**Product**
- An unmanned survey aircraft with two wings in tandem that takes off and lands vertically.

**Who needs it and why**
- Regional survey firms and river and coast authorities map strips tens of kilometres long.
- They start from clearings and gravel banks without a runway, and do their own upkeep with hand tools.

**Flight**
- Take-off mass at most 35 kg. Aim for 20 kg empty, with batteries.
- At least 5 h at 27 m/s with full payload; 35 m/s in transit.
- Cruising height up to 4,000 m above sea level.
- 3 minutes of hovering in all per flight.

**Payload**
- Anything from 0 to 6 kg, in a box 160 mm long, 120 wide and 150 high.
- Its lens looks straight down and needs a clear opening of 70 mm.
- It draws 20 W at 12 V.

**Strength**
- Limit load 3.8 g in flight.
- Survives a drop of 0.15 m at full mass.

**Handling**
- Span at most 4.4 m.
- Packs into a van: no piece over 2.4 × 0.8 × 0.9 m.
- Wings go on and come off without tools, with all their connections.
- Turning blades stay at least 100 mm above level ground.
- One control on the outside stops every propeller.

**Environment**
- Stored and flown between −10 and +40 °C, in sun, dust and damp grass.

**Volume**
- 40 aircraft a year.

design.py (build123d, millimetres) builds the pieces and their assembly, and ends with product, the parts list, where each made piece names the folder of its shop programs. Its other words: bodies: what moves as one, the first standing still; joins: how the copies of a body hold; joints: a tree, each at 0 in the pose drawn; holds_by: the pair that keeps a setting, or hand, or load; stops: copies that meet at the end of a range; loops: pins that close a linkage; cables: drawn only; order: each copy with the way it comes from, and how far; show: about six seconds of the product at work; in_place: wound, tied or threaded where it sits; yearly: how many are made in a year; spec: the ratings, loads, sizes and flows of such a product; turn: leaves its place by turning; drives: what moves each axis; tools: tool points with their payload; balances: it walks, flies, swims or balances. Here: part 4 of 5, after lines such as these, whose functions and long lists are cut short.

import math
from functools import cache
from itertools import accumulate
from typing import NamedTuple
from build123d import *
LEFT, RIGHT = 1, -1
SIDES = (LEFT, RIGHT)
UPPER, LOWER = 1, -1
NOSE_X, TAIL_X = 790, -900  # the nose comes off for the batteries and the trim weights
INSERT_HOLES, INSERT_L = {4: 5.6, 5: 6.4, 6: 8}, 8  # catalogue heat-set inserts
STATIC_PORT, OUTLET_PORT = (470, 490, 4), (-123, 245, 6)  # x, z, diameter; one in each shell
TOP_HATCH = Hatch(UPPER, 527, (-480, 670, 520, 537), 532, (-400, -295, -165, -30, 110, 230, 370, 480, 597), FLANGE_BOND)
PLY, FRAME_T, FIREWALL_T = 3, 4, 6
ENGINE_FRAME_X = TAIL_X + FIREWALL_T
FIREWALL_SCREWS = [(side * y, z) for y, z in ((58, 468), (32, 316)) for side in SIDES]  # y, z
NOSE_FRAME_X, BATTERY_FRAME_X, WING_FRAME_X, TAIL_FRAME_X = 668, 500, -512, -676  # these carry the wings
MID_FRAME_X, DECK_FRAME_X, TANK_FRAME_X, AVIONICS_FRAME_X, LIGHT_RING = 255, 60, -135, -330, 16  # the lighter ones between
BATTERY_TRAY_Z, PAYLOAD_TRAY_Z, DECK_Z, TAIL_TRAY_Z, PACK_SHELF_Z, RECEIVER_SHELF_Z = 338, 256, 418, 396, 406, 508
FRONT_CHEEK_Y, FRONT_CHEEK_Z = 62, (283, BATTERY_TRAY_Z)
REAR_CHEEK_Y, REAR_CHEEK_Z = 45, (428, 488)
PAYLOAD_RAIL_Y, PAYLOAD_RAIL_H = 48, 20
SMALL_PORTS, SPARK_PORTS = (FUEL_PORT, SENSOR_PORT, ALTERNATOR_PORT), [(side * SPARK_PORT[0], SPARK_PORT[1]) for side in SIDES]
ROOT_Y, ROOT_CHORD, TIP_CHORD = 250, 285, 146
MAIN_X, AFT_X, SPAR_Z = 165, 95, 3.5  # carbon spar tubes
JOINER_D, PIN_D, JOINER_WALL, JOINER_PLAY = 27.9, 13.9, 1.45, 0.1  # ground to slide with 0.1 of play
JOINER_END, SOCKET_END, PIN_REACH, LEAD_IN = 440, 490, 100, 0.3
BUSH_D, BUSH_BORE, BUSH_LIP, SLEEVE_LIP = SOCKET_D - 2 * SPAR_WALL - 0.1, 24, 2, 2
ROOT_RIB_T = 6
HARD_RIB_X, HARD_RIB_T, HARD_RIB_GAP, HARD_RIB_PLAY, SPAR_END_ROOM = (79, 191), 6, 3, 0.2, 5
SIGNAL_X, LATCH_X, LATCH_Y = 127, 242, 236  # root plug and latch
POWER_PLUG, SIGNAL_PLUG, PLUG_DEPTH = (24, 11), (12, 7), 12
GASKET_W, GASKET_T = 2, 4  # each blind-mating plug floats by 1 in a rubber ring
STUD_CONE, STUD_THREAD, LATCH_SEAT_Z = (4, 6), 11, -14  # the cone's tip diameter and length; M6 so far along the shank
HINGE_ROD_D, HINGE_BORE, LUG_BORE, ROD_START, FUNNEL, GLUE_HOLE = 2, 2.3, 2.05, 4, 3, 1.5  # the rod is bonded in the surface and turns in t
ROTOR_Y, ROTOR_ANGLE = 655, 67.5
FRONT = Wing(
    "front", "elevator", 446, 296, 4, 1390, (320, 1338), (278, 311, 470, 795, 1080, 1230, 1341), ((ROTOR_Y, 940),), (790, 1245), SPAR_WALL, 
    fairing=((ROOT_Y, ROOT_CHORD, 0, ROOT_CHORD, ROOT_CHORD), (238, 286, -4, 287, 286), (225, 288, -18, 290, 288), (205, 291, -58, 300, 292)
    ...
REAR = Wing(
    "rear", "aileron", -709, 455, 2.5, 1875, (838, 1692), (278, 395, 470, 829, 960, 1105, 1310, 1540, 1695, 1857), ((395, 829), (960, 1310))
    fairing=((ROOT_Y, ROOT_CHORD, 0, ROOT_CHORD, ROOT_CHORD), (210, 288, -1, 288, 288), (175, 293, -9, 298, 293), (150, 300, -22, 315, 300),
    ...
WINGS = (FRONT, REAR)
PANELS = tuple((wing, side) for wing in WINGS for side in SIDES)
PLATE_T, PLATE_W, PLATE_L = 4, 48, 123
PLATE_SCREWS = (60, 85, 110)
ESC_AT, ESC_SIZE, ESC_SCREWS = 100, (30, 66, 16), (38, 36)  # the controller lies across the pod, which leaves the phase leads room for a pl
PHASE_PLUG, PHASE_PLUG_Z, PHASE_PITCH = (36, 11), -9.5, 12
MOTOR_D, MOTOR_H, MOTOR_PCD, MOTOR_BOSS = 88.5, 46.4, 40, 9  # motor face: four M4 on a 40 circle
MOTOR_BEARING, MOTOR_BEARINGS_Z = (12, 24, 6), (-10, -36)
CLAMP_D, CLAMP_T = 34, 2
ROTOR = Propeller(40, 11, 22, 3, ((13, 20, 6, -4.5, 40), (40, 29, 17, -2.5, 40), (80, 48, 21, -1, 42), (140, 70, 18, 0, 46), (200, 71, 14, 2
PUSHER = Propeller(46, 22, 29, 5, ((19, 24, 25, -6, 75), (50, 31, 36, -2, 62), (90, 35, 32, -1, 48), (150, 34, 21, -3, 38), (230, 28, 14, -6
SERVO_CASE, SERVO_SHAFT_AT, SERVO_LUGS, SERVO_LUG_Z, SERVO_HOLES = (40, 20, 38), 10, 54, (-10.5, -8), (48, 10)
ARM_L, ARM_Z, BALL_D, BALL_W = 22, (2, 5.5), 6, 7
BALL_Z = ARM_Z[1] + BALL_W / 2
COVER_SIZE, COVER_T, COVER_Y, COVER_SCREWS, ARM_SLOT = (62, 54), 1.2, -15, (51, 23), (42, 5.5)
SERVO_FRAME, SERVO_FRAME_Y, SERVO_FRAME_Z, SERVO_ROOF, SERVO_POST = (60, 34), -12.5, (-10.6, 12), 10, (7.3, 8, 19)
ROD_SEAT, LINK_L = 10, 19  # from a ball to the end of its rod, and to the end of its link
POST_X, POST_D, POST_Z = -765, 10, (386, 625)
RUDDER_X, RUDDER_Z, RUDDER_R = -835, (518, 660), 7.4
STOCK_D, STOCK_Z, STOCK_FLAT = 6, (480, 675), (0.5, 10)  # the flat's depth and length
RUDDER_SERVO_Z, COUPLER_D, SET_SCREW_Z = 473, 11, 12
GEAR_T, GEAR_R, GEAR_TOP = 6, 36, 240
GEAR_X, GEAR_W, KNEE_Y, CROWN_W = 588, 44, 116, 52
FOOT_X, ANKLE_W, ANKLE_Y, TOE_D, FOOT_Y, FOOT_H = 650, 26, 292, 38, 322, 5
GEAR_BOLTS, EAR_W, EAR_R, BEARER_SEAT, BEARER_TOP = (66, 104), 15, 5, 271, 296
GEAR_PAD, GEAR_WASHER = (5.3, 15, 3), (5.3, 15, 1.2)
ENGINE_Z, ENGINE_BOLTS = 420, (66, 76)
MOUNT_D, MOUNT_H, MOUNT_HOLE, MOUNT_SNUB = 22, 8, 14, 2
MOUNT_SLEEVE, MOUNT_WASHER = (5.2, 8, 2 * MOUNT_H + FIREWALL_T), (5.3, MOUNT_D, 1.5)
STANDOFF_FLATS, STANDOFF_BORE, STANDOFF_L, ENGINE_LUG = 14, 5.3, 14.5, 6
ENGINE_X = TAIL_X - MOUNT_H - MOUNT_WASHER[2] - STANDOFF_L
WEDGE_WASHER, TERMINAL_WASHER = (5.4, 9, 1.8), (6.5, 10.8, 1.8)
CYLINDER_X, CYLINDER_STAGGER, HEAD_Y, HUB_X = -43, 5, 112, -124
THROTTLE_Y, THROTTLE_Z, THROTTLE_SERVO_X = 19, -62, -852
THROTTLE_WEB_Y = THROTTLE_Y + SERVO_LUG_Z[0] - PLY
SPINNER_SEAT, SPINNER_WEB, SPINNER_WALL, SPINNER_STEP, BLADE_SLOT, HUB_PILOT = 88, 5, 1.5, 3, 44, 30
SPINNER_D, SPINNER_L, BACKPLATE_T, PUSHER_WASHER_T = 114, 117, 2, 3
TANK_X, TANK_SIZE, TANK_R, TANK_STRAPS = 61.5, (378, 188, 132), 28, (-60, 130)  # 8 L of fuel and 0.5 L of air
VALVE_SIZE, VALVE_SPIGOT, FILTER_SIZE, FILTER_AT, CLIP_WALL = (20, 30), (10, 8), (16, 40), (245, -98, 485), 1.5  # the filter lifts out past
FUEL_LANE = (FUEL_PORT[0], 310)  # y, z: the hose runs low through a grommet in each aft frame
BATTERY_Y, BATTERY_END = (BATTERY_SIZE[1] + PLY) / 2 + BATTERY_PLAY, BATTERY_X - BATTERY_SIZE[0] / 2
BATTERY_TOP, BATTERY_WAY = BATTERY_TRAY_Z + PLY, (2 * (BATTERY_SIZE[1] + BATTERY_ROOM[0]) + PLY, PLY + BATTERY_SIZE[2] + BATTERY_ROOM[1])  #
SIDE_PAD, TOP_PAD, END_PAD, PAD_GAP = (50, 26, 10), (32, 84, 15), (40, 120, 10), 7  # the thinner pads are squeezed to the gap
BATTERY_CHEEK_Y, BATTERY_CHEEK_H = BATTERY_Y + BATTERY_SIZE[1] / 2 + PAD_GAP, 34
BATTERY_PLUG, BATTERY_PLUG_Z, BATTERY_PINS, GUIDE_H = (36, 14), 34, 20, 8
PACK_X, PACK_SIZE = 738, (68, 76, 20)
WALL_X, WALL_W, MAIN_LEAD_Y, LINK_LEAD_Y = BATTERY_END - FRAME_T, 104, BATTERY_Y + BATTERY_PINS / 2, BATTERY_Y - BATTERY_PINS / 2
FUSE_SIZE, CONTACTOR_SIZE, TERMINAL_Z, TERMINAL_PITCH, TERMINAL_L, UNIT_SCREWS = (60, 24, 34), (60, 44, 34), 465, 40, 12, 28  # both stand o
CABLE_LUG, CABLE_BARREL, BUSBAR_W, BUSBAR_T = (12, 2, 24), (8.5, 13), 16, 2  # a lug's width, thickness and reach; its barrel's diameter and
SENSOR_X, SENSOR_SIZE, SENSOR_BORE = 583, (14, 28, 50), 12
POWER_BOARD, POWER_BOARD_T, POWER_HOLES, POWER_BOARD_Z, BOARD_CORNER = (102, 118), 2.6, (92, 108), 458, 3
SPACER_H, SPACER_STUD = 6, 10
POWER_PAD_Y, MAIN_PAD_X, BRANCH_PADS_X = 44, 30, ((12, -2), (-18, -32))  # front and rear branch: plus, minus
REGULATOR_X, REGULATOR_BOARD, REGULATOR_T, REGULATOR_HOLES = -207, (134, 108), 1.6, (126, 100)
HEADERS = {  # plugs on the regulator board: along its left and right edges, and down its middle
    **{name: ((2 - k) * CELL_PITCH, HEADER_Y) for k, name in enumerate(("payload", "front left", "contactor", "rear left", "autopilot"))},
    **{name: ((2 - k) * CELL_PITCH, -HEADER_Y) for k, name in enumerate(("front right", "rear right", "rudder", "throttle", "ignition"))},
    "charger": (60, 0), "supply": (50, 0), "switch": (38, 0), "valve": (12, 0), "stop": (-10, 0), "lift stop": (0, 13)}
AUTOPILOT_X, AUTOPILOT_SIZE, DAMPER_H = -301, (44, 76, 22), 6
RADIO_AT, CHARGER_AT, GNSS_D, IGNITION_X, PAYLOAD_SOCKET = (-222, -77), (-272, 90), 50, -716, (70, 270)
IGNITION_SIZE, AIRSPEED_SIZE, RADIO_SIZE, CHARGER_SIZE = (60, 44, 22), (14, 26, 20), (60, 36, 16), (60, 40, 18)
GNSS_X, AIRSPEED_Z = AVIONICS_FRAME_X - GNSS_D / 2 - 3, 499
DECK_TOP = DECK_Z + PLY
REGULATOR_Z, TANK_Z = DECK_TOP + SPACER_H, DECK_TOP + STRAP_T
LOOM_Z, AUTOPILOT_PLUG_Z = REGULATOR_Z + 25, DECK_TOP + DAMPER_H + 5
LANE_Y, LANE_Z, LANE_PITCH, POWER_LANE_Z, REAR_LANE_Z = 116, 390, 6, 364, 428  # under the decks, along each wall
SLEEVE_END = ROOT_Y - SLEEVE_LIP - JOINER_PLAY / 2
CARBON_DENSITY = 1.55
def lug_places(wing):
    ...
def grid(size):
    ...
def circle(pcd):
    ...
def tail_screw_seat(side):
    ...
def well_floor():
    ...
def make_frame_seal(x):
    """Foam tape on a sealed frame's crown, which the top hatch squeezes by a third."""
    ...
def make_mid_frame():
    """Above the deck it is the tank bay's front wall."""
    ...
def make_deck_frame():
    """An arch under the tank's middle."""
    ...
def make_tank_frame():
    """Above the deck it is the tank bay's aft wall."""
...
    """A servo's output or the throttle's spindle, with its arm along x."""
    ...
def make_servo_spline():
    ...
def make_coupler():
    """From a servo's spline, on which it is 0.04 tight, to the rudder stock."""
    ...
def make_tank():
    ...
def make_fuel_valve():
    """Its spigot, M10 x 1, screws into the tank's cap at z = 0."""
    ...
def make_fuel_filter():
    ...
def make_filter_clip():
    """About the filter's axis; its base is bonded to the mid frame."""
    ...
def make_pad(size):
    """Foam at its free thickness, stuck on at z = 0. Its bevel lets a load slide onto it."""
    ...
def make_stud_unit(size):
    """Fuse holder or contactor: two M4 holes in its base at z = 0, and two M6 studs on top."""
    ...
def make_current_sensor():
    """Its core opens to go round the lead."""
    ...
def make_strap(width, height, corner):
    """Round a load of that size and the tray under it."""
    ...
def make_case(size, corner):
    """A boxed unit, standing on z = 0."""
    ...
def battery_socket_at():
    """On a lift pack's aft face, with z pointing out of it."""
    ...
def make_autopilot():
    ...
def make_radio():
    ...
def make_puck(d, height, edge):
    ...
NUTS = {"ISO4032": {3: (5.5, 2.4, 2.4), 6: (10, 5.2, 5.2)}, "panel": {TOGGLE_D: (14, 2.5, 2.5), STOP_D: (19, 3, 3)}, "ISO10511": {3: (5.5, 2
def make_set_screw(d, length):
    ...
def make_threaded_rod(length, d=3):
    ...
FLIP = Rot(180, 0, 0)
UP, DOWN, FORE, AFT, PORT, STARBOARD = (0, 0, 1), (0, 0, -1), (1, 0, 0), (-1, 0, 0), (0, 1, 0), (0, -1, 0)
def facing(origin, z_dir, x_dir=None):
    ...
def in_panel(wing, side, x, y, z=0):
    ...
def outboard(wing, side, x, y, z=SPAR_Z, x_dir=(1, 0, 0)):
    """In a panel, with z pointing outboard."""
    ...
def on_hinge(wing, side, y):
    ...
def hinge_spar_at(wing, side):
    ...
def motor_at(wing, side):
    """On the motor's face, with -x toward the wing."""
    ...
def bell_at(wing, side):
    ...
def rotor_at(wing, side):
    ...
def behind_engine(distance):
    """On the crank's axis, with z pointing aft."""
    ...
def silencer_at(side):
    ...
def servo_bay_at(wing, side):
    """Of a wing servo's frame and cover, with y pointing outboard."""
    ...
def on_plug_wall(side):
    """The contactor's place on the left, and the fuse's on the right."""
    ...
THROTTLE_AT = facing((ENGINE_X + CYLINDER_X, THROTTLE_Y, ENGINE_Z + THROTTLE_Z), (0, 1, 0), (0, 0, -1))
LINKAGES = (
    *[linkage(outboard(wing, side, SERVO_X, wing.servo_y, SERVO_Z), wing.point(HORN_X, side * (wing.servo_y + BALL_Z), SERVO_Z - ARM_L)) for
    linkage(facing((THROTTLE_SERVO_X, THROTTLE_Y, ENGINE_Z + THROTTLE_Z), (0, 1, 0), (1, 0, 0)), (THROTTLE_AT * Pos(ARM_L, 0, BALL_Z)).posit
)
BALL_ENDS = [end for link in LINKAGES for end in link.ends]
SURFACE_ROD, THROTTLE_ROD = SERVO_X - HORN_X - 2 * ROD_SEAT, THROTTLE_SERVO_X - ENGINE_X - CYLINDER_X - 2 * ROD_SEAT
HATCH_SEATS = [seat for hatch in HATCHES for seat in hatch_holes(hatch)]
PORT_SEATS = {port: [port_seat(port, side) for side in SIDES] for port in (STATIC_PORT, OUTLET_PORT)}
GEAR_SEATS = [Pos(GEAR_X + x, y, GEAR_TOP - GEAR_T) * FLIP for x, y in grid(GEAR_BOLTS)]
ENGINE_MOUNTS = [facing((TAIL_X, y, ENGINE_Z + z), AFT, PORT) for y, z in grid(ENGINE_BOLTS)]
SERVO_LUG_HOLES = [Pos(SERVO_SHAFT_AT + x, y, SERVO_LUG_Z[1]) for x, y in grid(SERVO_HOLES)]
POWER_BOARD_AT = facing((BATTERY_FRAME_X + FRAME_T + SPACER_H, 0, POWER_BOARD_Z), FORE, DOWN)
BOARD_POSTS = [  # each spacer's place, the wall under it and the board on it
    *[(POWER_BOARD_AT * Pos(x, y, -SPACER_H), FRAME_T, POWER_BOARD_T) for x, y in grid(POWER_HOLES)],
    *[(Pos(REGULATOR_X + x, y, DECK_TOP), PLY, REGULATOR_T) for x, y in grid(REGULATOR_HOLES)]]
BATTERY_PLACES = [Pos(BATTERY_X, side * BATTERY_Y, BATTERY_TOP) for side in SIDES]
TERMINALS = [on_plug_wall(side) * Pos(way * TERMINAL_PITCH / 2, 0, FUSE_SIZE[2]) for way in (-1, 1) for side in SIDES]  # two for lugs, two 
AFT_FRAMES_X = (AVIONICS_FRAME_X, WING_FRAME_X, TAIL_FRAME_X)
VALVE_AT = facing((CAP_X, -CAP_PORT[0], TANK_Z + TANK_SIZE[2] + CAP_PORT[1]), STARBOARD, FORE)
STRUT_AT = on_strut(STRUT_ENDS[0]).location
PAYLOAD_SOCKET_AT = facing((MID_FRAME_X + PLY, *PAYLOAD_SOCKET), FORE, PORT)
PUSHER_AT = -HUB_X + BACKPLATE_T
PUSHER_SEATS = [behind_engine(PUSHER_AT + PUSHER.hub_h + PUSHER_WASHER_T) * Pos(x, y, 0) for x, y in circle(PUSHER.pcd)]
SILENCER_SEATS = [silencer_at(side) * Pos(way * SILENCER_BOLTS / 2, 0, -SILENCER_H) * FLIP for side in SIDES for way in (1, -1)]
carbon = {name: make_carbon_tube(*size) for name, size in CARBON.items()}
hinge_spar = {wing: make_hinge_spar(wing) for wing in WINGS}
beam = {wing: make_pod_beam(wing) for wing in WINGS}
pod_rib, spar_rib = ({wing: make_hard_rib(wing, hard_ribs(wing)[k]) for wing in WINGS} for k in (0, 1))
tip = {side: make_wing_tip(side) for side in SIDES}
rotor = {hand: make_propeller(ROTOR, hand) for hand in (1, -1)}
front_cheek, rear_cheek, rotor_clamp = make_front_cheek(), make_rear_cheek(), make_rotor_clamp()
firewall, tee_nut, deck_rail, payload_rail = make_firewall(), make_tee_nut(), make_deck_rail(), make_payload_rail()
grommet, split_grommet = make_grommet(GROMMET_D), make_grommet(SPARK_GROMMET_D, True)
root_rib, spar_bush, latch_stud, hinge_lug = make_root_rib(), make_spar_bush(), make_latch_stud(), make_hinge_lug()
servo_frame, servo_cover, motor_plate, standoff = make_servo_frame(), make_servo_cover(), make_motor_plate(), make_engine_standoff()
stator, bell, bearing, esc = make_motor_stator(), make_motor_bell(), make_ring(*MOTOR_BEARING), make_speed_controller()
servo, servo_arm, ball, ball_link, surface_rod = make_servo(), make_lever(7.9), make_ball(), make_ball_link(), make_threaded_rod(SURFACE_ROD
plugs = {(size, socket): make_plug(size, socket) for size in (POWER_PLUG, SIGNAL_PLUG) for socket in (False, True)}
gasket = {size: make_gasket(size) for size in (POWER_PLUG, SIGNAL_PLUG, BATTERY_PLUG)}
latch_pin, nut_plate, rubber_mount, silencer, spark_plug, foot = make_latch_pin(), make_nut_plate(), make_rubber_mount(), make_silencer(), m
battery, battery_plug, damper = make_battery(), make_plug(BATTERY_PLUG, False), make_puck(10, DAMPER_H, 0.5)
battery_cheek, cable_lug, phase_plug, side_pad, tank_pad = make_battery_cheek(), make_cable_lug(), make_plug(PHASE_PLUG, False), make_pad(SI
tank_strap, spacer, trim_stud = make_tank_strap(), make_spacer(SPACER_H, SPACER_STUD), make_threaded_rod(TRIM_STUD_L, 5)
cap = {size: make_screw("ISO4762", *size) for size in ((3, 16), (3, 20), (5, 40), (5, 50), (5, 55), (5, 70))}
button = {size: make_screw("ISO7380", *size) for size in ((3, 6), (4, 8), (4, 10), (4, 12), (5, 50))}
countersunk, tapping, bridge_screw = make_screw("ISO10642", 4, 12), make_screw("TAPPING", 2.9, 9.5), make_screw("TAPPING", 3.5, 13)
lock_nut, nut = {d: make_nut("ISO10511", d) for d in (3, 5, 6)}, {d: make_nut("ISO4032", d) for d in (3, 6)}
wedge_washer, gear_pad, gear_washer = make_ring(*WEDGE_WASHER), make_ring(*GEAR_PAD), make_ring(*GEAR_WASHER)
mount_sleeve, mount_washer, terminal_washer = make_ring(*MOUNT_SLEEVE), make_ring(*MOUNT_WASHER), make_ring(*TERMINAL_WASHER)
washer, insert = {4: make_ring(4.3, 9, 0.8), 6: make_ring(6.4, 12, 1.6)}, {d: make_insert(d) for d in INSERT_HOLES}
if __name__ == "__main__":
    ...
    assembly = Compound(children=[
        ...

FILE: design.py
        Pos(MID_FRAME_X, 0, 0) * make_mid_frame(),  # Mid frame-1
        Pos(DECK_FRAME_X, 0, 0) * make_deck_frame(),  # Deck frame-1
        Pos(TANK_FRAME_X, 0, 0) * make_tank_frame(),  # Tank frame-1
        Pos(MID_FRAME_X, 0, 0) * make_frame_seal(MID_FRAME_X),  # Mid frame seal-1
        Pos(TANK_FRAME_X, 0, 0) * make_frame_seal(TANK_FRAME_X),  # Tank frame seal-1
        Pos(AVIONICS_FRAME_X, 0, 0) * make_avionics_frame(),  # Avionics frame-1
        Pos(WING_FRAME_X, 0, 0) * make_wing_frame(),  # Wing frame-1
        Pos(TAIL_FRAME_X, 0, 0) * make_tail_frame(),  # Tail frame-1
        *[facing((x, *FUEL_LANE), AFT) * grommet for x in AFT_FRAMES_X],  # Hose grommet
        *[Pos(x, 0, 0) * firewall for x in (TAIL_X, TAIL_X + FIREWALL_T / 2)],  # Firewall
        Pos(ENGINE_FRAME_X, 0, 0) * make_engine_frame(),  # Engine frame-1
        *[facing((ENGINE_FRAME_X + FRAME_T, y, z), (1, 0, 0)) * tee_nut for y, z in FIREWALL_SCREWS],  # Tee nut
        *[facing((TAIL_X, y, z), (-1, 0, 0)) * washer[4] for y, z in FIREWALL_SCREWS],  # Firewall washer
        *[facing((TAIL_X - 0.8, y, z), (-1, 0, 0)) * button[4, 12] for y, z in FIREWALL_SCREWS],  # Firewall screw
        *[Pos(0, side * (FRONT_CHEEK_Y + PLY / 2), 0) * front_cheek for side in SIDES],  # Front cheek
        *[Pos(0, side * (REAR_CHEEK_Y + PLY / 2), 0) * rear_cheek for side in SIDES],  # Rear cheek
        Pos(0, 0, BATTERY_TRAY_Z) * make_battery_tray(),  # Battery tray-1
        Pos(BATTERY_END, 0, BATTERY_TOP) * make_plug_wall(),  # Plug wall-1
        Pos(BATTERY_END, 0, BATTERY_TOP) * make_battery_guide(),  # Battery guide-1
        Pos(0, 0, PACK_SHELF_Z) * make_pack_shelf(),  # Pack shelf-1
        *[Pos(WALL_X, side * (BATTERY_CHEEK_Y + PLY / 2), BATTERY_TOP) * battery_cheek for side in SIDES],  # Battery cheek
        *[facing(((BATTERY_END + NOSE_FRAME_X) / 2, side * BATTERY_CHEEK_Y, BATTERY_TOP + BATTERY_CHEEK_H / 2), (0, -side, 0), FORE) * side_pad for side in SIDES],  # Side pad
        Pos(NOSE_FRAME_X + 2 * FRAME_T + TOP_PAD[0] / 2, 0, PACK_SHELF_Z) * FLIP * make_pad(TOP_PAD),  # Top pad-1
        Pos(0, 0, PAYLOAD_TRAY_Z) * make_payload_tray(),  # Payload tray-1
        *[Pos(0, side * (PAYLOAD_RAIL_Y + PLY / 2), PAYLOAD_TRAY_Z) * payload_rail for side in SIDES],  # Payload rail
        Pos(0, 0, DECK_Z) * make_tank_deck(),  # Tank deck-1
        *[Pos(0, side * (TANK_SIZE[1] / 2 - PLY / 2 - 0.05), DECK_TOP) * deck_rail for side in SIDES],  # Deck rail
        Pos(0, 0, DECK_Z) * make_avionics_deck(),  # Avionics deck-1
        Pos(0, 0, RECEIVER_SHELF_Z) * make_receiver_shelf(),  # Receiver shelf-1
        Pos(0, 0, TAIL_TRAY_Z) * make_tail_tray(),  # Tail tray-1
        Pos(0, THROTTLE_WEB_Y, 0) * make_throttle_web(),  # Throttle web-1
        Location() * make_gear_bearer(),  # Gear bearer-1
        Location() * make_gear_saddle(),  # Gear saddle-1
        Location() * make_landing_gear(),  # Landing gear-1
        *[Pos(GEAR_X + x, y, BEARER_SEAT) * lock_nut[5] for x, y in grid(GEAR_BOLTS)],  # Gear nut
        *[seat * Pos(0, 0, z) * gear_pad for z in (-GEAR_T - GEAR_PAD[2], 0) for seat in GEAR_SEATS],  # Gear pad
        *[seat * Pos(0, 0, GEAR_PAD[2]) * gear_washer for seat in GEAR_SEATS],  # Gear washer
        *[seat * Pos(0, 0, GEAR_PAD[2] + GEAR_WASHER[2]) * button[5, 50] for seat in GEAR_SEATS],  # Gear bolt
        *[Pos(FOOT_X, side * FOOT_Y, FOOT_H) * foot for side in SIDES],  # Foot
        Pos(POST_X, 0, POST_Z[0]) * carbon["Fin post"],  # Fin post-1
        Location() * make_dorsal_fin(),  # Dorsal fin-1
        Location() * make_ventral_fin(),  # Ventral fin-1
        Location() * make_strut_bracket(),  # Strut bracket-1
        STRUT_AT * carbon["Strut tube"],  # Strut tube-1
        STRUT_AT * make_strut_cylinder(),  # Strut cylinder-1
        STRUT_AT * make_strut_piston(),  # Strut piston-1
        Location() * make_tail_skid(),  # Tail skid-1
        Location() * make_rudder(),  # Rudder-1
        Pos(RUDDER_X, 0, STOCK_Z[0]) * make_rudder_stock(),  # Rudder stock-1
        Location() * make_rudder_bridge(),  # Rudder bridge-1
        *[tail_screw_seat(side).location * bridge_screw for side in SIDES],  # Bridge screw
        rudder_servo_at() * servo,  # Rudder servo-1
        rudder_servo_at() * make_servo_spline(),  # Rudder servo output-1
        rudder_servo_at() * make_coupler(),  # Rudder coupler-1
        facing((RUDDER_X + COUPLER_D / 2, 0, RUDDER_SERVO_Z + SET_SCREW_Z), FORE) * make_set_screw(3, 3),  # Coupler screw-1
        *[rudder_servo_at() * hole * tapping for hole in SERVO_LUG_HOLES],  # Rudder servo screw

        *[outboard(wing, LEFT, MAIN_X, -SLEEVE_END) * carbon["Main sleeve"] for wing in WINGS],  # Main sleeve
        *[outboard(wing, LEFT, AFT_X, -SLEEVE_END) * carbon["Aft sleeve"] for wing in WINGS],  # Aft sleeve
        *[outboard(wing, LEFT, MAIN_X, JOINER_PLAY - JOINER_END) * carbon["Joiner"] for wing in WINGS],  # Joiner
        FRONT.at * make_root_fairing(FRONT, LEFT),  # Front left fairing-1
        FRONT.at * make_root_fairing(FRONT, RIGHT),  # Front right fairing-1
        REAR.at * make_root_fairing(REAR, LEFT),  # Rear left fairing-1
        REAR.at * make_root_fairing(REAR, RIGHT),  # Rear right fairing-1
        *[outboard(wing, side, wing.power_x, ROOT_Y - GASKET_T) * gasket[POWER_PLUG] for wing, side in PANELS],  # Power gasket
        *[outboard(wing, side, SIGNAL_X, ROOT_Y - GASKET_T) * gasket[SIGNAL_PLUG] for wing, side in PANELS],  # Signal gasket
        *[outboard(wing, side, wing.power_x, ROOT_Y) * plugs[POWER_PLUG, True] for wing, side in PANELS],  # Power socket
        *[outboard(wing, side, SIGNAL_X, ROOT_Y) * plugs[SIGNAL_PLUG, True] for wing, side in PANELS],  # Signal socket
        *[in_panel(wing, side, LATCH_X, LATCH_Y, LATCH_SEAT_Z) * FLIP * insert[6] for wing, side in PANELS],  # Latch insert
        *[in_panel(wing, side, LATCH_X, LATCH_Y, LATCH_SEAT_Z) * latch_pin for wing, side in PANELS],  # Latch pin

        FRONT.at * make_skin(FRONT, UPPER, LEFT),  # Front left upper skin-1
        FRONT.at * make_skin(FRONT, LOWER, LEFT),  # Front left lower skin-1
        FRONT.at * make_skin(FRONT, UPPER, RIGHT),  # Front right upper skin-1
        FRONT.at * make_skin(FRONT, LOWER, RIGHT),  # Front right lower skin-1
        REAR.at * make_skin(REAR, UPPER, LEFT),  # Rear left upper skin-1
        REAR.at * make_skin(REAR, LOWER, LEFT),  # Rear left lower skin-1
        REAR.at * make_skin(REAR, UPPER, RIGHT),  # Rear right upper skin-1
        REAR.at * make_skin(REAR, LOWER, RIGHT),  # Rear right lower skin-1
        *[in_panel(wing, LEFT, 0, wing.end_y) * tip[LEFT] for wing in WINGS],  # Left wing tip
        *[in_panel(wing, RIGHT, 0, wing.end_y) * tip[RIGHT] for wing in WINGS],  # Right wing tip
        *[in_panel(wing, side, 0, ROOT_Y + ROOT_RIB_T / 2) * root_rib for wing, side in PANELS],  # Root rib
        *[in_panel(FRONT, side, 0, hard_ribs(FRONT)[0] + HARD_RIB_T / 2) * pod_rib[FRONT] for side in SIDES],  # Front pod rib
        *[in_panel(REAR, side, 0, hard_ribs(REAR)[0] + HARD_RIB_T / 2) * pod_rib[REAR] for side in SIDES],  # Rear pod rib
        *[in_panel(FRONT, side, 0, hard_ribs(FRONT)[1] + HARD_RIB_T / 2) * spar_rib[FRONT] for side in SIDES],  # Front spar rib
        *[in_panel(REAR, side, 0, hard_ribs(REAR)[1] + HARD_RIB_T / 2) * spar_rib[REAR] for side in SIDES],  # Rear spar rib
        FRONT.at * make_core(FRONT, UPPER, LEFT),  # Front left upper core-1
        FRONT.at * make_core(FRONT, LOWER, LEFT),  # Front left lower core-1
        FRONT.at * make_core(FRONT, UPPER, RIGHT),  # Front right upper core-1
        FRONT.at * make_core(FRONT, LOWER, RIGHT),  # Front right lower core-1
        REAR.at * make_core(REAR, UPPER, LEFT),  # Rear left upper core-1
        REAR.at * make_core(REAR, LOWER, LEFT),  # Rear left lower core-1
        REAR.at * make_core(REAR, UPPER, RIGHT),  # Rear right upper core-1
        REAR.at * make_core(REAR, LOWER, RIGHT),  # Rear right lower core-1
        *[outboard(wing, side, MAIN_X, ROOT_Y) * carbon["Spar socket"] for wing, side in PANELS],  # Spar socket
        *[outboard(wing, side, MAIN_X, JOINER_END) * spar_bush for wing, side in PANELS],  # Spar bush
        *[outboard(FRONT, side, MAIN_X, JOINER_END + BUSH_LIP) * carbon["Front main spar"] for side in SIDES],  # Front main spar
        *[outboard(REAR, side, MAIN_X, JOINER_END + BUSH_LIP) * carbon["Rear main spar"] for side in SIDES],  # Rear main spar
        *[outboard(FRONT, side, AFT_X, ROOT_Y) * carbon["Front aft spar"] for side in SIDES],  # Front aft spar
        *[outboard(REAR, side, AFT_X, ROOT_Y) * carbon["Rear aft spar"] for side in SIDES],  # Rear aft spar
        *[outboard(wing, side, AFT_X, ROOT_Y - PIN_REACH) * carbon["Incidence pin"] for wing, side in PANELS],  # Incidence pin
        *[hinge_spar_at(FRONT, side) * hinge_spar[FRONT] for side in SIDES],  # Front hinge spar
        *[hinge_spar_at(REAR, side) * hinge_spar[REAR] for side in SIDES],  # Rear hinge spar
        *[outboard(wing, side, wing.power_x, ROOT_Y) * plugs[POWER_PLUG, False] for wing, side in PANELS],  # Power plug
        *[outboard(wing, side, SIGNAL_X, ROOT_Y) * plugs[SIGNAL_PLUG, False] for wing, side in PANELS],  # Signal plug
        *[outboard(wing, side, LATCH_X, ROOT_Y) * FLIP * latch_stud for wing, side in PANELS],  # Latch stud
        *[outboard(wing, side, LATCH_X, ROOT_Y + ROOT_RIB_T) * washer[6] for wing, side in PANELS],  # Stud washer
        *[outboard(wing, side, LATCH_X, ROOT_Y + ROOT_RIB_T + 1.6) * lock_nut[6] for wing, side in PANELS],  # Stud nut

        FRONT.at * make_surface(FRONT, False, LEFT),  # Left inner elevator-1
        FRONT.at * make_surface(FRONT, True, LEFT),  # Left outer elevator-1
        FRONT.at * make_surface(FRONT, False, RIGHT),  # Right inner elevator-1
        FRONT.at * make_surface(FRONT, True, RIGHT),  # Right outer elevator-1
        REAR.at * make_surface(REAR, False, LEFT),  # Left inner aileron-1
        REAR.at * make_surface(REAR, True, LEFT),  # Left outer aileron-1
        REAR.at * make_surface(REAR, False, RIGHT),  # Right inner aileron-1
        REAR.at * make_surface(REAR, True, RIGHT),  # Right outer aileron-1
        *[on_hinge(FRONT, side, FRONT.surface[0] + ROD_START) * carbon["Elevator hinge rod"] for side in SIDES],  # Elevator hinge rod
        *[on_hinge(REAR, side, REAR.surface[0] + ROD_START) * carbon["Aileron hinge rod"] for side in SIDES],  # Aileron hinge rod
        *[on_hinge(wing, side, y) * hinge_lug for wing, side in PANELS for y in lug_places(wing)],  # Hinge lug
        *[servo_bay_at(*panel) * servo_frame for panel in PANELS],  # Servo frame
        *[servo_bay_at(*panel) * servo_cover for panel in PANELS],  # Servo cover
        *[servo_bay_at(*panel) * Pos(x, SERVO_FRAME_Y + y, SERVO_FRAME_Z[0] - COVER_T) * FLIP * tapping for panel in PANELS for x, y in grid(COVER_SCREWS)],  # Servo cover screw
        *[link.servo * servo for link in LINKAGES],  # Servo
        *[link.arm * servo_arm for link in LINKAGES],  # Servo arm
        *[link.servo * hole * tapping for link in LINKAGES[:-1] for hole in SERVO_LUG_HOLES],  # Wing servo screw
        *[LINKAGES[-1].servo * hole * tapping for hole in SERVO_LUG_HOLES],  # Throttle servo screw
        *[end * ball for end in BALL_ENDS[:-1]],  # Ball
        *[end * ball_link for end in BALL_ENDS[:-1]],  # Ball link
        BALL_ENDS[-1] * ball,  # Throttle ball-1
        BALL_ENDS[-1] * ball_link,  # Throttle ball link-1
        *[end * Pos(0, 0, BALL_W / 2) * cap[3, 16] for end in BALL_ENDS],  # Ball screw
        *[end * Pos(0, 0, ARM_Z[0] - BALL_Z) * FLIP * lock_nut[3] for end in BALL_ENDS],  # Ball nut
        *[end * Pos(LINK_L, 0, 0) * Rot(0, 90, 0) * nut[3] for end in BALL_ENDS],  # Rod nut
        *[link.ends[0] * Pos(ROD_SEAT, 0, 0) * Rot(0, -90, 0) * surface_rod for link in LINKAGES[:-1]],  # Push rod
        LINKAGES[-1].ends[0] * Pos(ROD_SEAT, 0, 0) * Rot(0, -90, 0) * make_threaded_rod(THROTTLE_ROD),  # Throttle rod-1

        Pos(0, ROTOR_Y, 0) * make_pod(FRONT, LEFT),  # Front left pod-1
        Pos(0, -ROTOR_Y, 0) * make_pod(FRONT, RIGHT),  # Front right pod-1
        Pos(0, ROTOR_Y, 0) * make_pod(REAR, LEFT),  # Rear left pod-1
        Pos(0, -ROTOR_Y, 0) * make_pod(REAR, RIGHT),  # Rear right pod-1
        Pos(0, ROTOR_Y, 0) * make_pod_cover(FRONT, LEFT),  # Front left pod cover-1
        Pos(0, -ROTOR_Y, 0) * make_pod_cover(FRONT, RIGHT),  # Front right pod cover-1
        Pos(0, ROTOR_Y, 0) * make_pod_cover(REAR, LEFT),  # Rear left pod cover-1
        Pos(0, -ROTOR_Y, 0) * make_pod_cover(REAR, RIGHT),  # Rear right pod cover-1
        *[Pos(x, side * ROTOR_Y + y, z) * FLIP * tapping for wing, side in PANELS for x, y, z in pod_screws(wing)],  # Pod screw
        *[Pos(0, side * ROTOR_Y, 0) * beam[FRONT] for side in SIDES],  # Front pod beam
        *[Pos(0, side * ROTOR_Y, 0) * beam[REAR] for side in SIDES],  # Rear pod beam
        *[motor_at(*panel) * motor_plate for panel in PANELS],  # Motor plate
        *[motor_at(*panel) * Pos(-along, 0, 0) * FLIP * countersunk for panel in PANELS for along in PLATE_SCREWS],  # Plate screw
        *[motor_at(*panel) * Pos(-ESC_AT, 0, 0) * esc for panel in PANELS],  # Speed controller
        *[motor_at(*panel) * Pos(x - ESC_AT, y, -2) * FLIP * button[3, 6] for panel in PANELS for x, y in grid(ESC_SCREWS)],  # Controller screw
        *[motor_at(*panel) * Pos(-ESC_AT, 0, 0) * phase_socket_at() * phase_plug for panel in PANELS],  # Phase plug
        *[motor_at(*panel) * stator for panel in PANELS],  # Motor stator
        *[motor_at(*panel) * Pos(0, 0, z) * bearing for panel in PANELS for z in MOTOR_BEARINGS_Z],  # Motor bearing
        *[bell_at(*panel) * bell for panel in PANELS],  # Motor bell
        *[motor_at(*panel) * Pos(x, y, PLATE_T) * button[4, 10] for panel in PANELS for x, y in circle(MOTOR_PCD)],  # Motor screw
        *[rotor_at(*panel) * rotor[-1] for panel in (PANELS[0], PANELS[3])],  # Clockwise rotor
        *[rotor_at(*panel) * rotor[1] for panel in (PANELS[1], PANELS[2])],  # Anticlockwise rotor
        *[rotor_at(*panel) * Pos(0, 0, -ROTOR.hub_h) * rotor_clamp for panel in PANELS],  # Rotor clamp
        *[rotor_at(*panel) * Pos(x, y, -ROTOR.hub_h - CLAMP_T) * FLIP * cap[3, 20] for panel in PANELS for x, y in circle(ROTOR.pcd)],  # Rotor screw

        *[facing((TAIL_X, y, z), AFT) * grommet for y, z in SMALL_PORTS],  # Grommet
        *[facing((TAIL_X, y, z), AFT) * split_grommet for y, z in SPARK_PORTS],  # Spark grommet
        *[mount * face * rubber_mount for face in (Location(), Pos(0, 0, -FIREWALL_T) * FLIP) for mount in ENGINE_MOUNTS],  # Rubber mount
        *[mount * Pos(0, 0, -FIREWALL_T - MOUNT_H) * mount_sleeve for mount in ENGINE_MOUNTS],  # Mount sleeve
        *[mount * Pos(0, 0, z) * mount_washer for z in (MOUNT_H, -FIREWALL_T - MOUNT_H - MOUNT_WASHER[2]) for mount in ENGINE_MOUNTS],  # Mount washer
        *[mount * Pos(0, 0, -FIREWALL_T - MOUNT_H - MOUNT_WASHER[2]) * FLIP * lock_nut[5] for mount in ENGINE_MOUNTS],  # Mount nut
        *[mount * Pos(0, 0, MOUNT_H + MOUNT_WASHER[2]) * standoff for mount in ENGINE_MOUNTS],  # Engine standoff
        *[mount * Pos(0, 0, TAIL_X - ENGINE_X + ENGINE_LUG) * wedge_washer for mount in ENGINE_MOUNTS],  # Engine washer
        *[mount * Pos(0, 0, TAIL_X - ENGINE_X + ENGINE_LUG + WEDGE_WASHER[2]) * cap[5, 55] for mount in ENGINE_MOUNTS],  # Engine screw
        Pos(ENGINE_X, 0, ENGINE_Z) * make_engine(),  # Engine-1
        behind_engine(0) * make_crankshaft(),  # Crankshaft-1
        behind_engine(0) * make_alternator_stator(),  # Alternator stator-1
        behind_engine(0) * make_alternator_rotor(),  # Alternator rotor-1
        THROTTLE_AT * make_lever(2 * THROTTLE_Y - 1),  # Throttle lever-1
        *[facing((ENGINE_X + cylinder_x(side), side * HEAD_Y, ENGINE_Z), (0, side, 0)) * spark_plug for side in SIDES],  # Spark plug
        *[silencer_at(side) * silencer for side in SIDES],  # Silencer

        *[seat * wedge_washer for seat in SILENCER_SEATS],  # Silencer washer
        *[seat * Pos(0, 0, WEDGE_WASHER[2]) * cap[5, 50] for seat in SILENCER_SEATS],  # Silencer screw
        behind_engine(PUSHER_AT) * make_spinner_backplate(),  # Spinner backplate-1
        behind_engine(PUSHER_AT) * FLIP * make_propeller(PUSHER, -1),  # Pusher-1
        behind_engine(PUSHER_AT + PUSHER.hub_h + PUSHER_WASHER_T) * make_pusher_clamp(),  # Pusher clamp-1
        *[seat * wedge_washer for seat in PUSHER_SEATS],  # Pusher washer
        *[seat * Pos(0, 0, WEDGE_WASHER[2]) * cap[5, 40] for seat in PUSHER_SEATS],  # Pusher screw
        behind_engine(PUSHER_AT) * make_spinner(),  # Spinner-1
        behind_engine(PUSHER_AT + SPINNER_SEAT) * cap[5, 70],  # Spinner screw-1
        Pos(IGNITION_X, 0, TAIL_TRAY_Z + PLY) * make_case(IGNITION_SIZE, 3),  # Ignition unit-1

        Pos(TANK_X, 0, TANK_Z) * make_tank(),  # Fuel tank-1
        *[facing((x, 0, TANK_Z + TANK_SIZE[2] / 2), way, UP) * tank_pad for x, way in ((MID_FRAME_X, AFT), (TANK_FRAME_X + PLY, FORE))],  # Tank pad
        *[Pos(x, 0, DECK_TOP) * tank_strap for x in TANK_STRAPS],  # Tank strap
        VALVE_AT * make_fuel_valve(),  # Fuel valve-1
        Pos(FILTER_AT) * make_fuel_filter(),  # Fuel filter-1
        Pos(FILTER_AT) * make_filter_clip(),  # Filter clip-1
        *[place * battery for place in BATTERY_PLACES],  # Lift battery
        *[place * battery_socket_at() * battery_plug for place in BATTERY_PLACES],  # Battery plug
        *[place * battery_socket_at() * gasket[BATTERY_PLUG] for place in BATTERY_PLACES],  # Battery gasket
        on_plug_wall(RIGHT) * make_stud_unit(FUSE_SIZE),  # Main fuse-1
        on_plug_wall(LEFT) * make_stud_unit(CONTACTOR_SIZE),  # Contactor-1
        *[on_plug_wall(side) * Pos(way * UNIT_SCREWS / 2, 0, -FRAME_T) * FLIP * button[4, 12] for side in SIDES for way in (-1, 1)],  # Wall screw
        *[stud * cable_lug for stud in TERMINALS[:2]],  # Cable lug
        facing((WALL_X - FUSE_SIZE[2], 0, TERMINAL_Z + TERMINAL_PITCH / 2), AFT, PORT) * make_busbar(),  # Busbar-1
        *[stud * Pos(0, 0, BUSBAR_T) * terminal_washer for stud in TERMINALS],  # Terminal washer
        *[stud * Pos(0, 0, BUSBAR_T + TERMINAL_WASHER[2]) * nut[6] for stud in TERMINALS],  # Terminal nut
        Pos(SENSOR_X, LEFT * MAIN_LEAD_Y, BATTERY_TOP) * make_current_sensor(),  # Current sensor-1
        Pos(PACK_X, 0, PACK_SHELF_Z + PLY) * make_case(PACK_SIZE, 3),  # Avionics battery-1
        Pos(PACK_X, 0, PACK_SHELF_Z + PLY) * make_strap(*PACK_SIZE[1:], 3),  # Pack strap-1
        Pos(GNSS_X, 0, RECEIVER_SHELF_Z + PLY) * make_puck(GNSS_D, 16, 4),  # Satellite receiver-1
        Pos(BATTERY_FRAME_X - AIRSPEED_SIZE[0] / 2, 0, AIRSPEED_Z) * make_case(AIRSPEED_SIZE, 2),  # Airspeed sensor-1
        Pos(*RADIO_AT, DECK_TOP) * make_radio(),  # Data radio-1
        Pos(*CHARGER_AT, DECK_TOP) * make_case(CHARGER_SIZE, 2),  # Charger-1
        PAYLOAD_SOCKET_AT * plugs[SIGNAL_PLUG, True],  # Payload socket-1
        *[post * spacer for post, _, _ in BOARD_POSTS],  # Board spacer
        *[post * Pos(0, 0, -wall) * FLIP * lock_nut[3] for post, wall, _ in BOARD_POSTS],  # Spacer nut
        POWER_BOARD_AT * make_power_board(),  # Power board-1
        Pos(REGULATOR_X, 0, REGULATOR_Z) * make_regulator_board(),  # Regulator board-1
        *[post * Pos(0, 0, SPACER_H + board) * button[3, 6] for post, _, board in BOARD_POSTS],  # Board screw
        *[Pos(AUTOPILOT_X + x, y, DECK_TOP) * damper for x, y in grid((30, 60))],  # Damper
        Pos(AUTOPILOT_X, 0, DECK_TOP + DAMPER_H) * make_autopilot(),  # Autopilot-1
    ])

# The product

SIDE_NAMES = {LEFT: "left", RIGHT: "right"}
SHELLS = ["Left shell-1", "Right shell-1"]
FRAMES = ["Nose frame", "Battery frame", "Mid frame", "Deck frame", "Tank frame", "Avionics frame", "Wing frame", "Tail frame", "Engine frame"]
NUT_PLATES, TOP_SCREWS = [f"Nut plate-{k + 1}" for k in range(len(HATCH_SEATS))], 2 * len(TOP_HATCH.screws) - 2
CORNERS = [f"{wing.name} {SIDE_NAMES[side]}" for wing, side in PANELS]
GROMMETS = [*[f"Grommet-{k + 1}" for k in range(len(SMALL_PORTS))], "Spark grommet-1", "Spark grommet-2"]
SURFACES = [f"{SIDE_NAMES[side]} {wing.surface_name}" for wing, side in PANELS]
CONTROLS = [*SURFACES, "throttle"]
SURFACE_TRAVEL, RUDDER_TRAVEL, THROTTLE_TRAVEL = 20, 25, 37.5
SERVO_LEAD_D, MULTICORE_D = 4, 3  # supply, return and signals in one sleeve
MOTOR = "outrunner motor 88 x 46, 170 rpm/V, 12S, 150 A peak"
ENGINE = "two-stroke petrol aero motor, opposed twin, 60 cc, 4.5 kW, with 120 W alternator"
SERVO = "digital servo 40 x 20, 7.4 V, 3 N m, 3.5 A at stall"
OLEO = "oleo strut 15 x 125, 62 stroke, gas spring 100 N, oil damper for 28 J at 650 N"
BALL_LINK, METAL_LINK = "ball link M3, nylon with steel ball", "ball link M3, aluminium with steel ball"


def xyz(vector):
    return [round(value, 4) for value in Vector(vector)]


def z_of(place):
    return xyz(Plane(place).z_dir)


def copies(name, count, batch=0):
    """The names of a run of copies: the first so many, or a later batch of as many."""
    return [f"{name}-{batch * count + k + 1}" for k in range(count)]


def made(material, finish, *names, **more):
    return {name: {"folder": name.lower().replace(" ", "_"), "material": material, "finish": finish, **more} for name in names}


def bought(name, grams, finish, material, **more):
    return {"bought": name, "grams": grams, "finish": finish, "material": material, **more}


def thread(d, start, end, male=False):
    return {"male": male, "d": d, "pitch": {3: 0.5, 4: 0.7, 5: 0.8}.get(d, 1), "from": xyz(start), "to": xyz(end)}


def carbon_stock(d, wall, length, cross_plied):
    bore = d - 2 * wall if wall else 0
    name = f"carbon tube {d:g} x {bore:g}" if wall else f"carbon rod {d:g}"
    if cross_plied:
        name += ", roll-wrapped, half its plies lengthwise and half at +-45 degrees"
    return bought(f"{name}, {length:.0f} long", round(math.pi / 4 * (d * d - bore * bore) * length * CARBON_DENSITY / 1000), "black plastic", "carbon fibre")


def heat_set_insert(d, grams):
    return bought(f"heat-set insert M{d} x {INSERT_L} for a {INSERT_HOLES[d]} hole", grams, "brass", "brass", threads=[thread(d, (0, 0, 0), (0, 0, -INSERT_L))])


def panel_nut(d, grams):
    return bought(f"panel nut M{d} x 1", grams, "steel", "brass", threads=[thread(d, (0, 0, 0), (0, 0, NUTS["panel"][d][2]))])


def unit_threads():
    """Of the fuse holder or the contactor."""
    top = FUSE_SIZE[2]
    return [*[thread(6, (way * TERMINAL_PITCH / 2, 0, top), (way * TERMINAL_PITCH / 2, 0, top + TERMINAL_L), True) for way in (-1, 1)],
            *[thread(4, (way * UNIT_SCREWS / 2, 0, 0), (way * UNIT_SCREWS / 2, 0, INSERT_L + 2)) for way in (-1, 1)]]


def standard(size, *names):
    return {name: {"bought": size} for name in names}


def panel_parts(k):
    """The copies of one wing panel, by what they do."""
    wing, side = PANELS[k]
    n, pair, row, hand = k + 1, SIDES.index(side) + 1, wing.name.capitalize(), SIDE_NAMES[side].capitalize()
    corner, turning = CORNERS[k].capitalize(), "Clockwise" if k in (0, 3) else "Anticlockwise"
    return {
        "fairing": f"{corner} fairing-1", "skins": [f"{corner} {face} skin-1" for face in ("lower", "upper")], "tip": f"{hand} wing tip-{WINGS.index(wing) + 1}",
        "cores": [f"{corner} {face} core-1" for face in ("lower", "upper")], "main spar": f"{row} main spar-{pair}", "aft spar": f"{row} aft spar-{pair}",
        "ribs": [f"{row} {place} rib-{pair}" for place in ("pod", "spar")],
        "hinge spar": f"{row} hinge spar-{pair}", "beam": f"{row} pod beam-{pair}", "pod": f"{corner} pod-1", "pod cover": f"{corner} pod cover-1",
        "halves": [f"{hand} {half} {wing.surface_name}-1" for half in ("inner", "outer")], "hinge rod": f"{wing.surface_name.capitalize()} hinge rod-{pair}",
        "rotor": f"{turning} rotor-{WINGS.index(wing) + 1}", "motor": [f"Motor stator-{n}", *copies("Motor bearing", 2, k), f"Motor bell-{n}"]}


def link_parts(number):
    """A rod end and its ball. The one beside the silencer is metal; the nylon at the servo keeps ignition noise out of it."""
    return [f"Ball link-{number}", f"Ball-{number}"] if number < len(BALL_ENDS) else ["Throttle ball link-1", "Throttle ball-1"]


def ball_parts(number):
    return [link_parts(number)[1], f"Ball screw-{number}", f"Ball nut-{number}"]


def rod_parts(k):
    return [link_parts(2 * k + 1)[0], link_parts(2 * k + 2)[0], *copies("Rod nut", 2, k), f"Push rod-{k + 1}" if k < len(PANELS) else "Throttle rod-1"]


def bonded(first, *others, how="glue"):
    return [[first, other, how] for other in others]


def panel_joins(k):
    part, n, row = panel_parts(k), k + 1, k // 2 + 1
    (lower_skin, upper_skin), (lower_core, upper_core) = part["skins"], part["cores"]
    formers = [f"Root rib-{n}", *part["ribs"], part["hinge spar"], part["tip"]]
    return [
        *bonded(part["fairing"], SHELLS[k % 2], f"Main sleeve-{row}", f"Aft sleeve-{row}", f"Power gasket-{n}", f"Signal gasket-{n}"),
        *[[f"{kind} gasket-{n}", f"{kind} socket-{n}", "glue"] for kind in ("Power", "Signal")],
        *bonded(part["fairing"], f"Latch insert-{n}", how="press"),  # knurled and set hot
        *bonded(lower_skin, upper_skin, lower_core, *formers),
        *bonded(upper_skin, upper_core, *formers, part["pod"]),
        *bonded(lower_core, upper_core, *part["ribs"], part["hinge spar"], f"Servo frame-{n}"),
        *bonded(upper_core, *part["ribs"], part["hinge spar"], f"Servo frame-{n}"),
        *bonded(f"Root rib-{n}", f"Power plug-{n}", f"Signal plug-{n}"),
        *bonded(f"Spar socket-{n}", f"Root rib-{n}", f"Spar bush-{n}"),
        *bonded(part["main spar"], f"Spar bush-{n}", part["beam"]),
        *bonded(part["aft spar"], f"Root rib-{n}", part["beam"], f"Incidence pin-{n}"),
        *bonded(part["hinge spar"], *copies("Hinge lug", 4, k)),
        *bonded(*part["halves"]),
        *bonded(part["hinge rod"], *part["halves"]),
        *bonded(f"Speed controller-{n}", f"Phase plug-{n}", how="press"),  # sprung contacts grip, and it pulls out by hand
    ]


def put(names, way=None, travel=60):
    step = {"put": [names] if isinstance(names, str) else list(names)}
    return {**step, "from": xyz(way), "travel": travel} if way else step


def group(name, *steps):
    return {"group": name, "steps": list(steps)}


def rod_steps(k):
    """Both lock nuts and ball links go on their rod, aside."""
    near_nut, far_nut, rod = rod_parts(k)[2:]
    along = Plane(LINKAGES[k].ends[0]).x_dir
    return group(f"{CONTROLS[k]} link", put(rod), put(near_nut, -along, 15), put(far_nut, along, 15), put(link_parts(2 * k + 1), -along, 15), put(link_parts(2 * k + 2), along, 15))


def ball_steps(number):
    axis = Plane(BALL_ENDS[number - 1]).z_dir
    return [put(f"Ball screw-{number}", axis, 20), put(f"Ball nut-{number}", -axis, 6)]


def panel_steps(k):
    (wing, side), part, n = PANELS[k], panel_parts(k), k + 1
    out, normal, back = Vector(0, side, 0), Plane(wing.at).z_dir, -Plane(wing.at).x_dir
    hinge = Plane(on_hinge(wing, side, wing.surface[0]))
    return [
        group(SURFACES[k], put(part["halves"][0]), put(part["halves"][1], hinge.z_dir, 20), put(copies("Hinge lug", 4, k), hinge.x_dir, 20), put(part["hinge rod"], hinge.z_dir, 1050)),
        rod_steps(k),
        group(
            f"{CORNERS[k]} spars",
            put(f"Root rib-{n}"), put([f"Spar socket-{n}", part["aft spar"]], out, 20), put(f"Spar bush-{n}", out), put(part["main spar"], out),
            put([f"Incidence pin-{n}", f"Latch stud-{n}", f"Power plug-{n}", f"Signal plug-{n}"], -out, 120), put(f"Stud washer-{n}", out, 20), put(f"Stud nut-{n}", out, 20),
            *[put(name, out, wing.spar_ends[1] - ROTOR_Y + 30) for name in (part["ribs"][0], part["beam"], part["ribs"][1])]),
        group(f"{SURFACES[k]} servo", put(f"Servo cover-{n}"), put([f"Servo-{n}", f"Servo arm-{n}"], normal, 40), put(copies("Wing servo screw", 4, k), out, 15)),
        group(
            f"{CORNERS[k]} panel",  # the lower skin lies in its forming tool, which is the jig
            put(part["skins"][0]), put(part["cores"][0], normal), put(f"@{CORNERS[k]} spars", normal), put(part["hinge spar"], normal),
            put(part["cores"][1], normal), put(part["skins"][1], normal), put(part["tip"], out, 30), put(f"@{SURFACES[k]}", back), put(f"Servo frame-{n}", -normal),
            put(f"@{SURFACES[k]} servo", -normal), put(copies("Servo cover screw", 4, k), -normal, 20),
            put(f"@{CONTROLS[k]} link", -normal), *ball_steps(2 * k + 1), *ball_steps(2 * k + 2),
            put(f"Motor plate-{n}", DOWN), put(copies("Plate screw", 3, k), DOWN), put(f"Speed controller-{n}", DOWN), put(copies("Controller screw", 4, k), DOWN),
            {"put": [part["pod"]], "path": [[3 * wing.way, 0, 1], [0, 0, 60]]}, put(part["motor"], DOWN), put(copies("Motor screw", 4, k), UP),
            put(f"Phase plug-{n}", (wing.way, 0, 0), 10), put(part["pod cover"], DOWN, 90), put(copies("Pod screw", 2, k), DOWN)),
        put(f"@{CORNERS[k]} panel", out, 220), put(f"Latch pin-{n}", -normal, 30),
        put(part["rotor"], DOWN, 30), put(f"Rotor clamp-{n}", DOWN, 20), put(copies("Rotor screw", 4, k), DOWN, 30),
    ]


def seated(name, seats, way=1, first=0):
    """Copies that go in one by one, each along its own seat's axis."""
    return [put(f"{name}-{first + k + 1}", seat.z_dir * way, 15) for k, seat in enumerate(seats)]


def shell_steps(k):
    """A shell takes its two ports, and the right one the switches too, before it goes on."""
    ports = [step for name, port in (("Static port", STATIC_PORT), ("Outlet port", OUTLET_PORT)) for step in seated(name, PORT_SEATS[port][k:k + 1], -1, k)]
    out = well_floor().z_dir
    switches = [put("Switch well-1", PORT, 30), put("Stop button-1", out, 40), put("Stop button nut-1", -out, 40), put("Master switch-1", -out, 40), put("Switch nut-1", out, 40)]
    return group(f"{SIDE_NAMES[SIDES[k]]} shell", put(SHELLS[k]), *ports, *switches * (SIDES[k] == RIGHT))


def lead(d, finish, *corners):
    """A cable along straight runs, bent to a little over three diameters at each corner."""
    corners = [Vector(corner) for corner in corners]
    ways = [(b - a).normalized() for a, b in zip(corners, corners[1:])]
    points = [(corners[0], ways[0])]
    for corner, before, after in zip(corners[1:], ways, ways[1:]):
        reach = 3.1 * d * math.tan(math.radians(before.get_angle(after)) / 2)
        points += [(corner - before * reach, before), (corner + after * reach, after)]
    points.append((corners[-1], ways[-1]))
    return {"d": d, "finish": f"{finish} rubber", "through": [["airframe", xyz(point), xyz(way)] for point, way in points]}


def twin_lead(d, *corners):
    """A red and a black core side by side."""
    corners, aside = [Vector(corner) for corner in corners], Vector(1, -1, 1) * 0.5 * d
    first, last = (aside.project_to_plane(Plane((0, 0, 0), z_dir=b - a)) for a, b in (corners[:2], corners[-2:]))
    shifts = [first, *[aside] * (len(corners) - 2), last]
    return [lead(d, finish, *[corner + shift * way for corner, shift in zip(corners, shifts)]) for finish, way in (("red", 1), ("black", -1))]


def from_header(name, height, y):
    """The first corners of a lead that rises from the regulator board and turns sideways."""
    x, across = HEADERS[name]
    return [(REGULATOR_X + x, across, REGULATOR_Z + REGULATOR_T), (REGULATOR_X + x, across, height), (REGULATOR_X + x, y, height)]


def lane(side, k, x, inward=0):
    """On the way of the k-th lead that runs along a wall."""
    return x, side * (LANE_Y - LANE_PITCH * (1 - k % 2) - inward), LANE_Z - LANE_PITCH * (k // 2)


def into_lane(name, side, k):
    """From the regulator board, down through the deck's slot."""
    start = from_header(name, LOOM_Z + 2, lane(side, k, 0)[1])
    return [*start, lane(side, k, start[-1][0])]


def to_battery_bay(side, k):
    return [lane(side, k, MID_FRAME_X + 50), lane(side, k, BATTERY_FRAME_X + 15, LANE_PITCH + 1)]


def aft_run(name, y, behind):
    """From the regulator board, over the deck, and down to pass under the rear wing's sleeves at the width behind."""
    return [*from_header(name, LOOM_Z - 7, y), (AVIONICS_FRAME_X - 10, y, LOOM_Z - 7), (WING_FRAME_X + 32, behind, REAR_LANE_Z)]


def pad_at(x, side, face=POWER_BOARD_T):
    return (POWER_BOARD_AT * Pos(x, side * POWER_PAD_Y, face)).position


def to_socket(wing, side, x, y, z):
    """The last corners of a lead that comes along the hull at y and z, and leaves it for a root socket."""
    port = wing.point(x, side * (ROOT_Y - PLUG_DEPTH))
    return [(port.X, side * y, z), (port.X, side * y, port.Z), port]


def main_leads():
    """The packs' outer poles go to the power board, the minus through the sensor; fuse, busbar and contactor link the inner ones. Each lead bends, so that the plugs keep their float."""
    end, z = BATTERY_END - PLUG_DEPTH, BATTERY_TOP + BATTERY_PLUG_Z
    pads = [pad_at(MAIN_PAD_X, side) for side in SIDES]
    lugs = [(stud * Pos(-CABLE_LUG[2], 0, CABLE_BARREL[0] / 2)).position for stud in TERMINALS[:2]]
    return [
        *[lead(8, finish, (end, lug.Y, z), (lug.X, lug.Y, z), lug) for finish, lug in zip(("red", "black"), lugs)],
        *[lead(8, finish, (end, side * MAIN_LEAD_Y, z), (end - 34, side * MAIN_LEAD_Y, z), pad + Vector(17, 0, 0), pad) for finish, side, pad in zip(("black", "red"), SIDES, pads)]]


def panel_leads(k):
    wing, side = PANELS[k]
    leads = []
    for pole, (finish, pad) in enumerate(zip(("red", "black"), BRANCH_PADS_X[WINGS.index(wing)])):
        x, step = wing.power_x + wing.way * 3.5 * (2 * pole - 1), 7 * pole
        if wing is FRONT:
            start, high = pad_at(pad, side), BATTERY_TOP + 60 + 2 * step
            run = [start, start + Vector(35, 0, 0), (610, side * 91, high), *to_socket(wing, side, x, 91, high)]
        else:
            start, low, tail = pad_at(pad, side, 0), POWER_LANE_Z - step, REAR_LANE_Z - 8 - step
            run = [start, start - Vector(30, 0, 0), (445, side * (80 + 2 * step), 450), (385, side * (88 + step), low), *[(along, side * LANE_Y, low) for along in (MID_FRAME_X + 50, REGULATOR_X - 30)],
                   (AVIONICS_FRAME_X, side * 100, low + 36), (WING_FRAME_X + 32, side * 72, tail), *to_socket(wing, side, x, 72, tail)]
        leads += [lead(6, finish, *run), lead(6, finish, wing.point(x, side * (ROOT_Y + PLUG_DEPTH)), *to_controller(k, x, 11 + step, 4 + step))]
    if wing is FRONT:
        run = [*into_lane(CORNERS[k], side, 1), *to_battery_bay(side, 1), *to_socket(wing, side, SIGNAL_X, 97, LANE_Z)]
    else:
        run = [*aft_run(CORNERS[k], side * 95, side * 86), *to_socket(wing, side, SIGNAL_X, 86, REAR_LANE_Z)]
    spar, clear = (MAIN_X, 21.3) if wing is FRONT else (AFT_X, 13.5)
    beside, root = wing.power_x - wing.way * 8.5, ROOT_Y + PLUG_DEPTH
    over_spar = [(SIGNAL_X + wing.way * 3, root, SPAR_Z), (SIGNAL_X + wing.way * 3, root + 7, SPAR_Z), *[(spar + way * wing.way * 15, root + 8, clear) for way in (-1, 1)], (beside, root + 9, SPAR_Z)]
    return [
        *leads, lead(SERVO_LEAD_D, "grey", *run),
        lead(SERVO_LEAD_D, "grey", *[wing.point(SIGNAL_X - wing.way * 2, side * y) for y in (root, wing.servo_y - SERVO_CASE[2])]),
        lead(2, "white", *[wing.point(x, side * y, z) for x, y, z in over_spar], *to_controller(k, beside, 6.5, -3)),
        *[lead(6, "black", *[(motor_at(wing, side) * Pos(corner)).position for corner in to_motor(phase)]) for phase in range(3)]]


def to_motor(phase):
    """In the motor's frame: from the phase plug in two bends to the motor's flank."""
    plug, y, flank = ESC_SIZE[0] / 2 + PLUG_DEPTH - ESC_AT, PHASE_PITCH * (phase - 1), 12 + 8 * phase
    return [(plug, y, PHASE_PLUG_Z), (plug + 13 - 2 * phase, y, PHASE_PLUG_Z + 2), (-42 - 3 * phase, flank, -4), (-math.sqrt(32.7**2 - flank**2), flank, -4)]


def to_controller(k, x, turn, across):
    """Along the wing, down beside the pod beam, and into the speed controller."""
    wing, side = PANELS[k]
    face, z = wing.motor_x - wing.way * (ESC_AT + ESC_SIZE[0] / 2), wing.motor_z - 7.5
    return [wing.point(x, side * (ROTOR_Y - turn)), (face - wing.way * 22, side * (ROTOR_Y - turn), z), (face, side * (ROTOR_Y - across), z)]
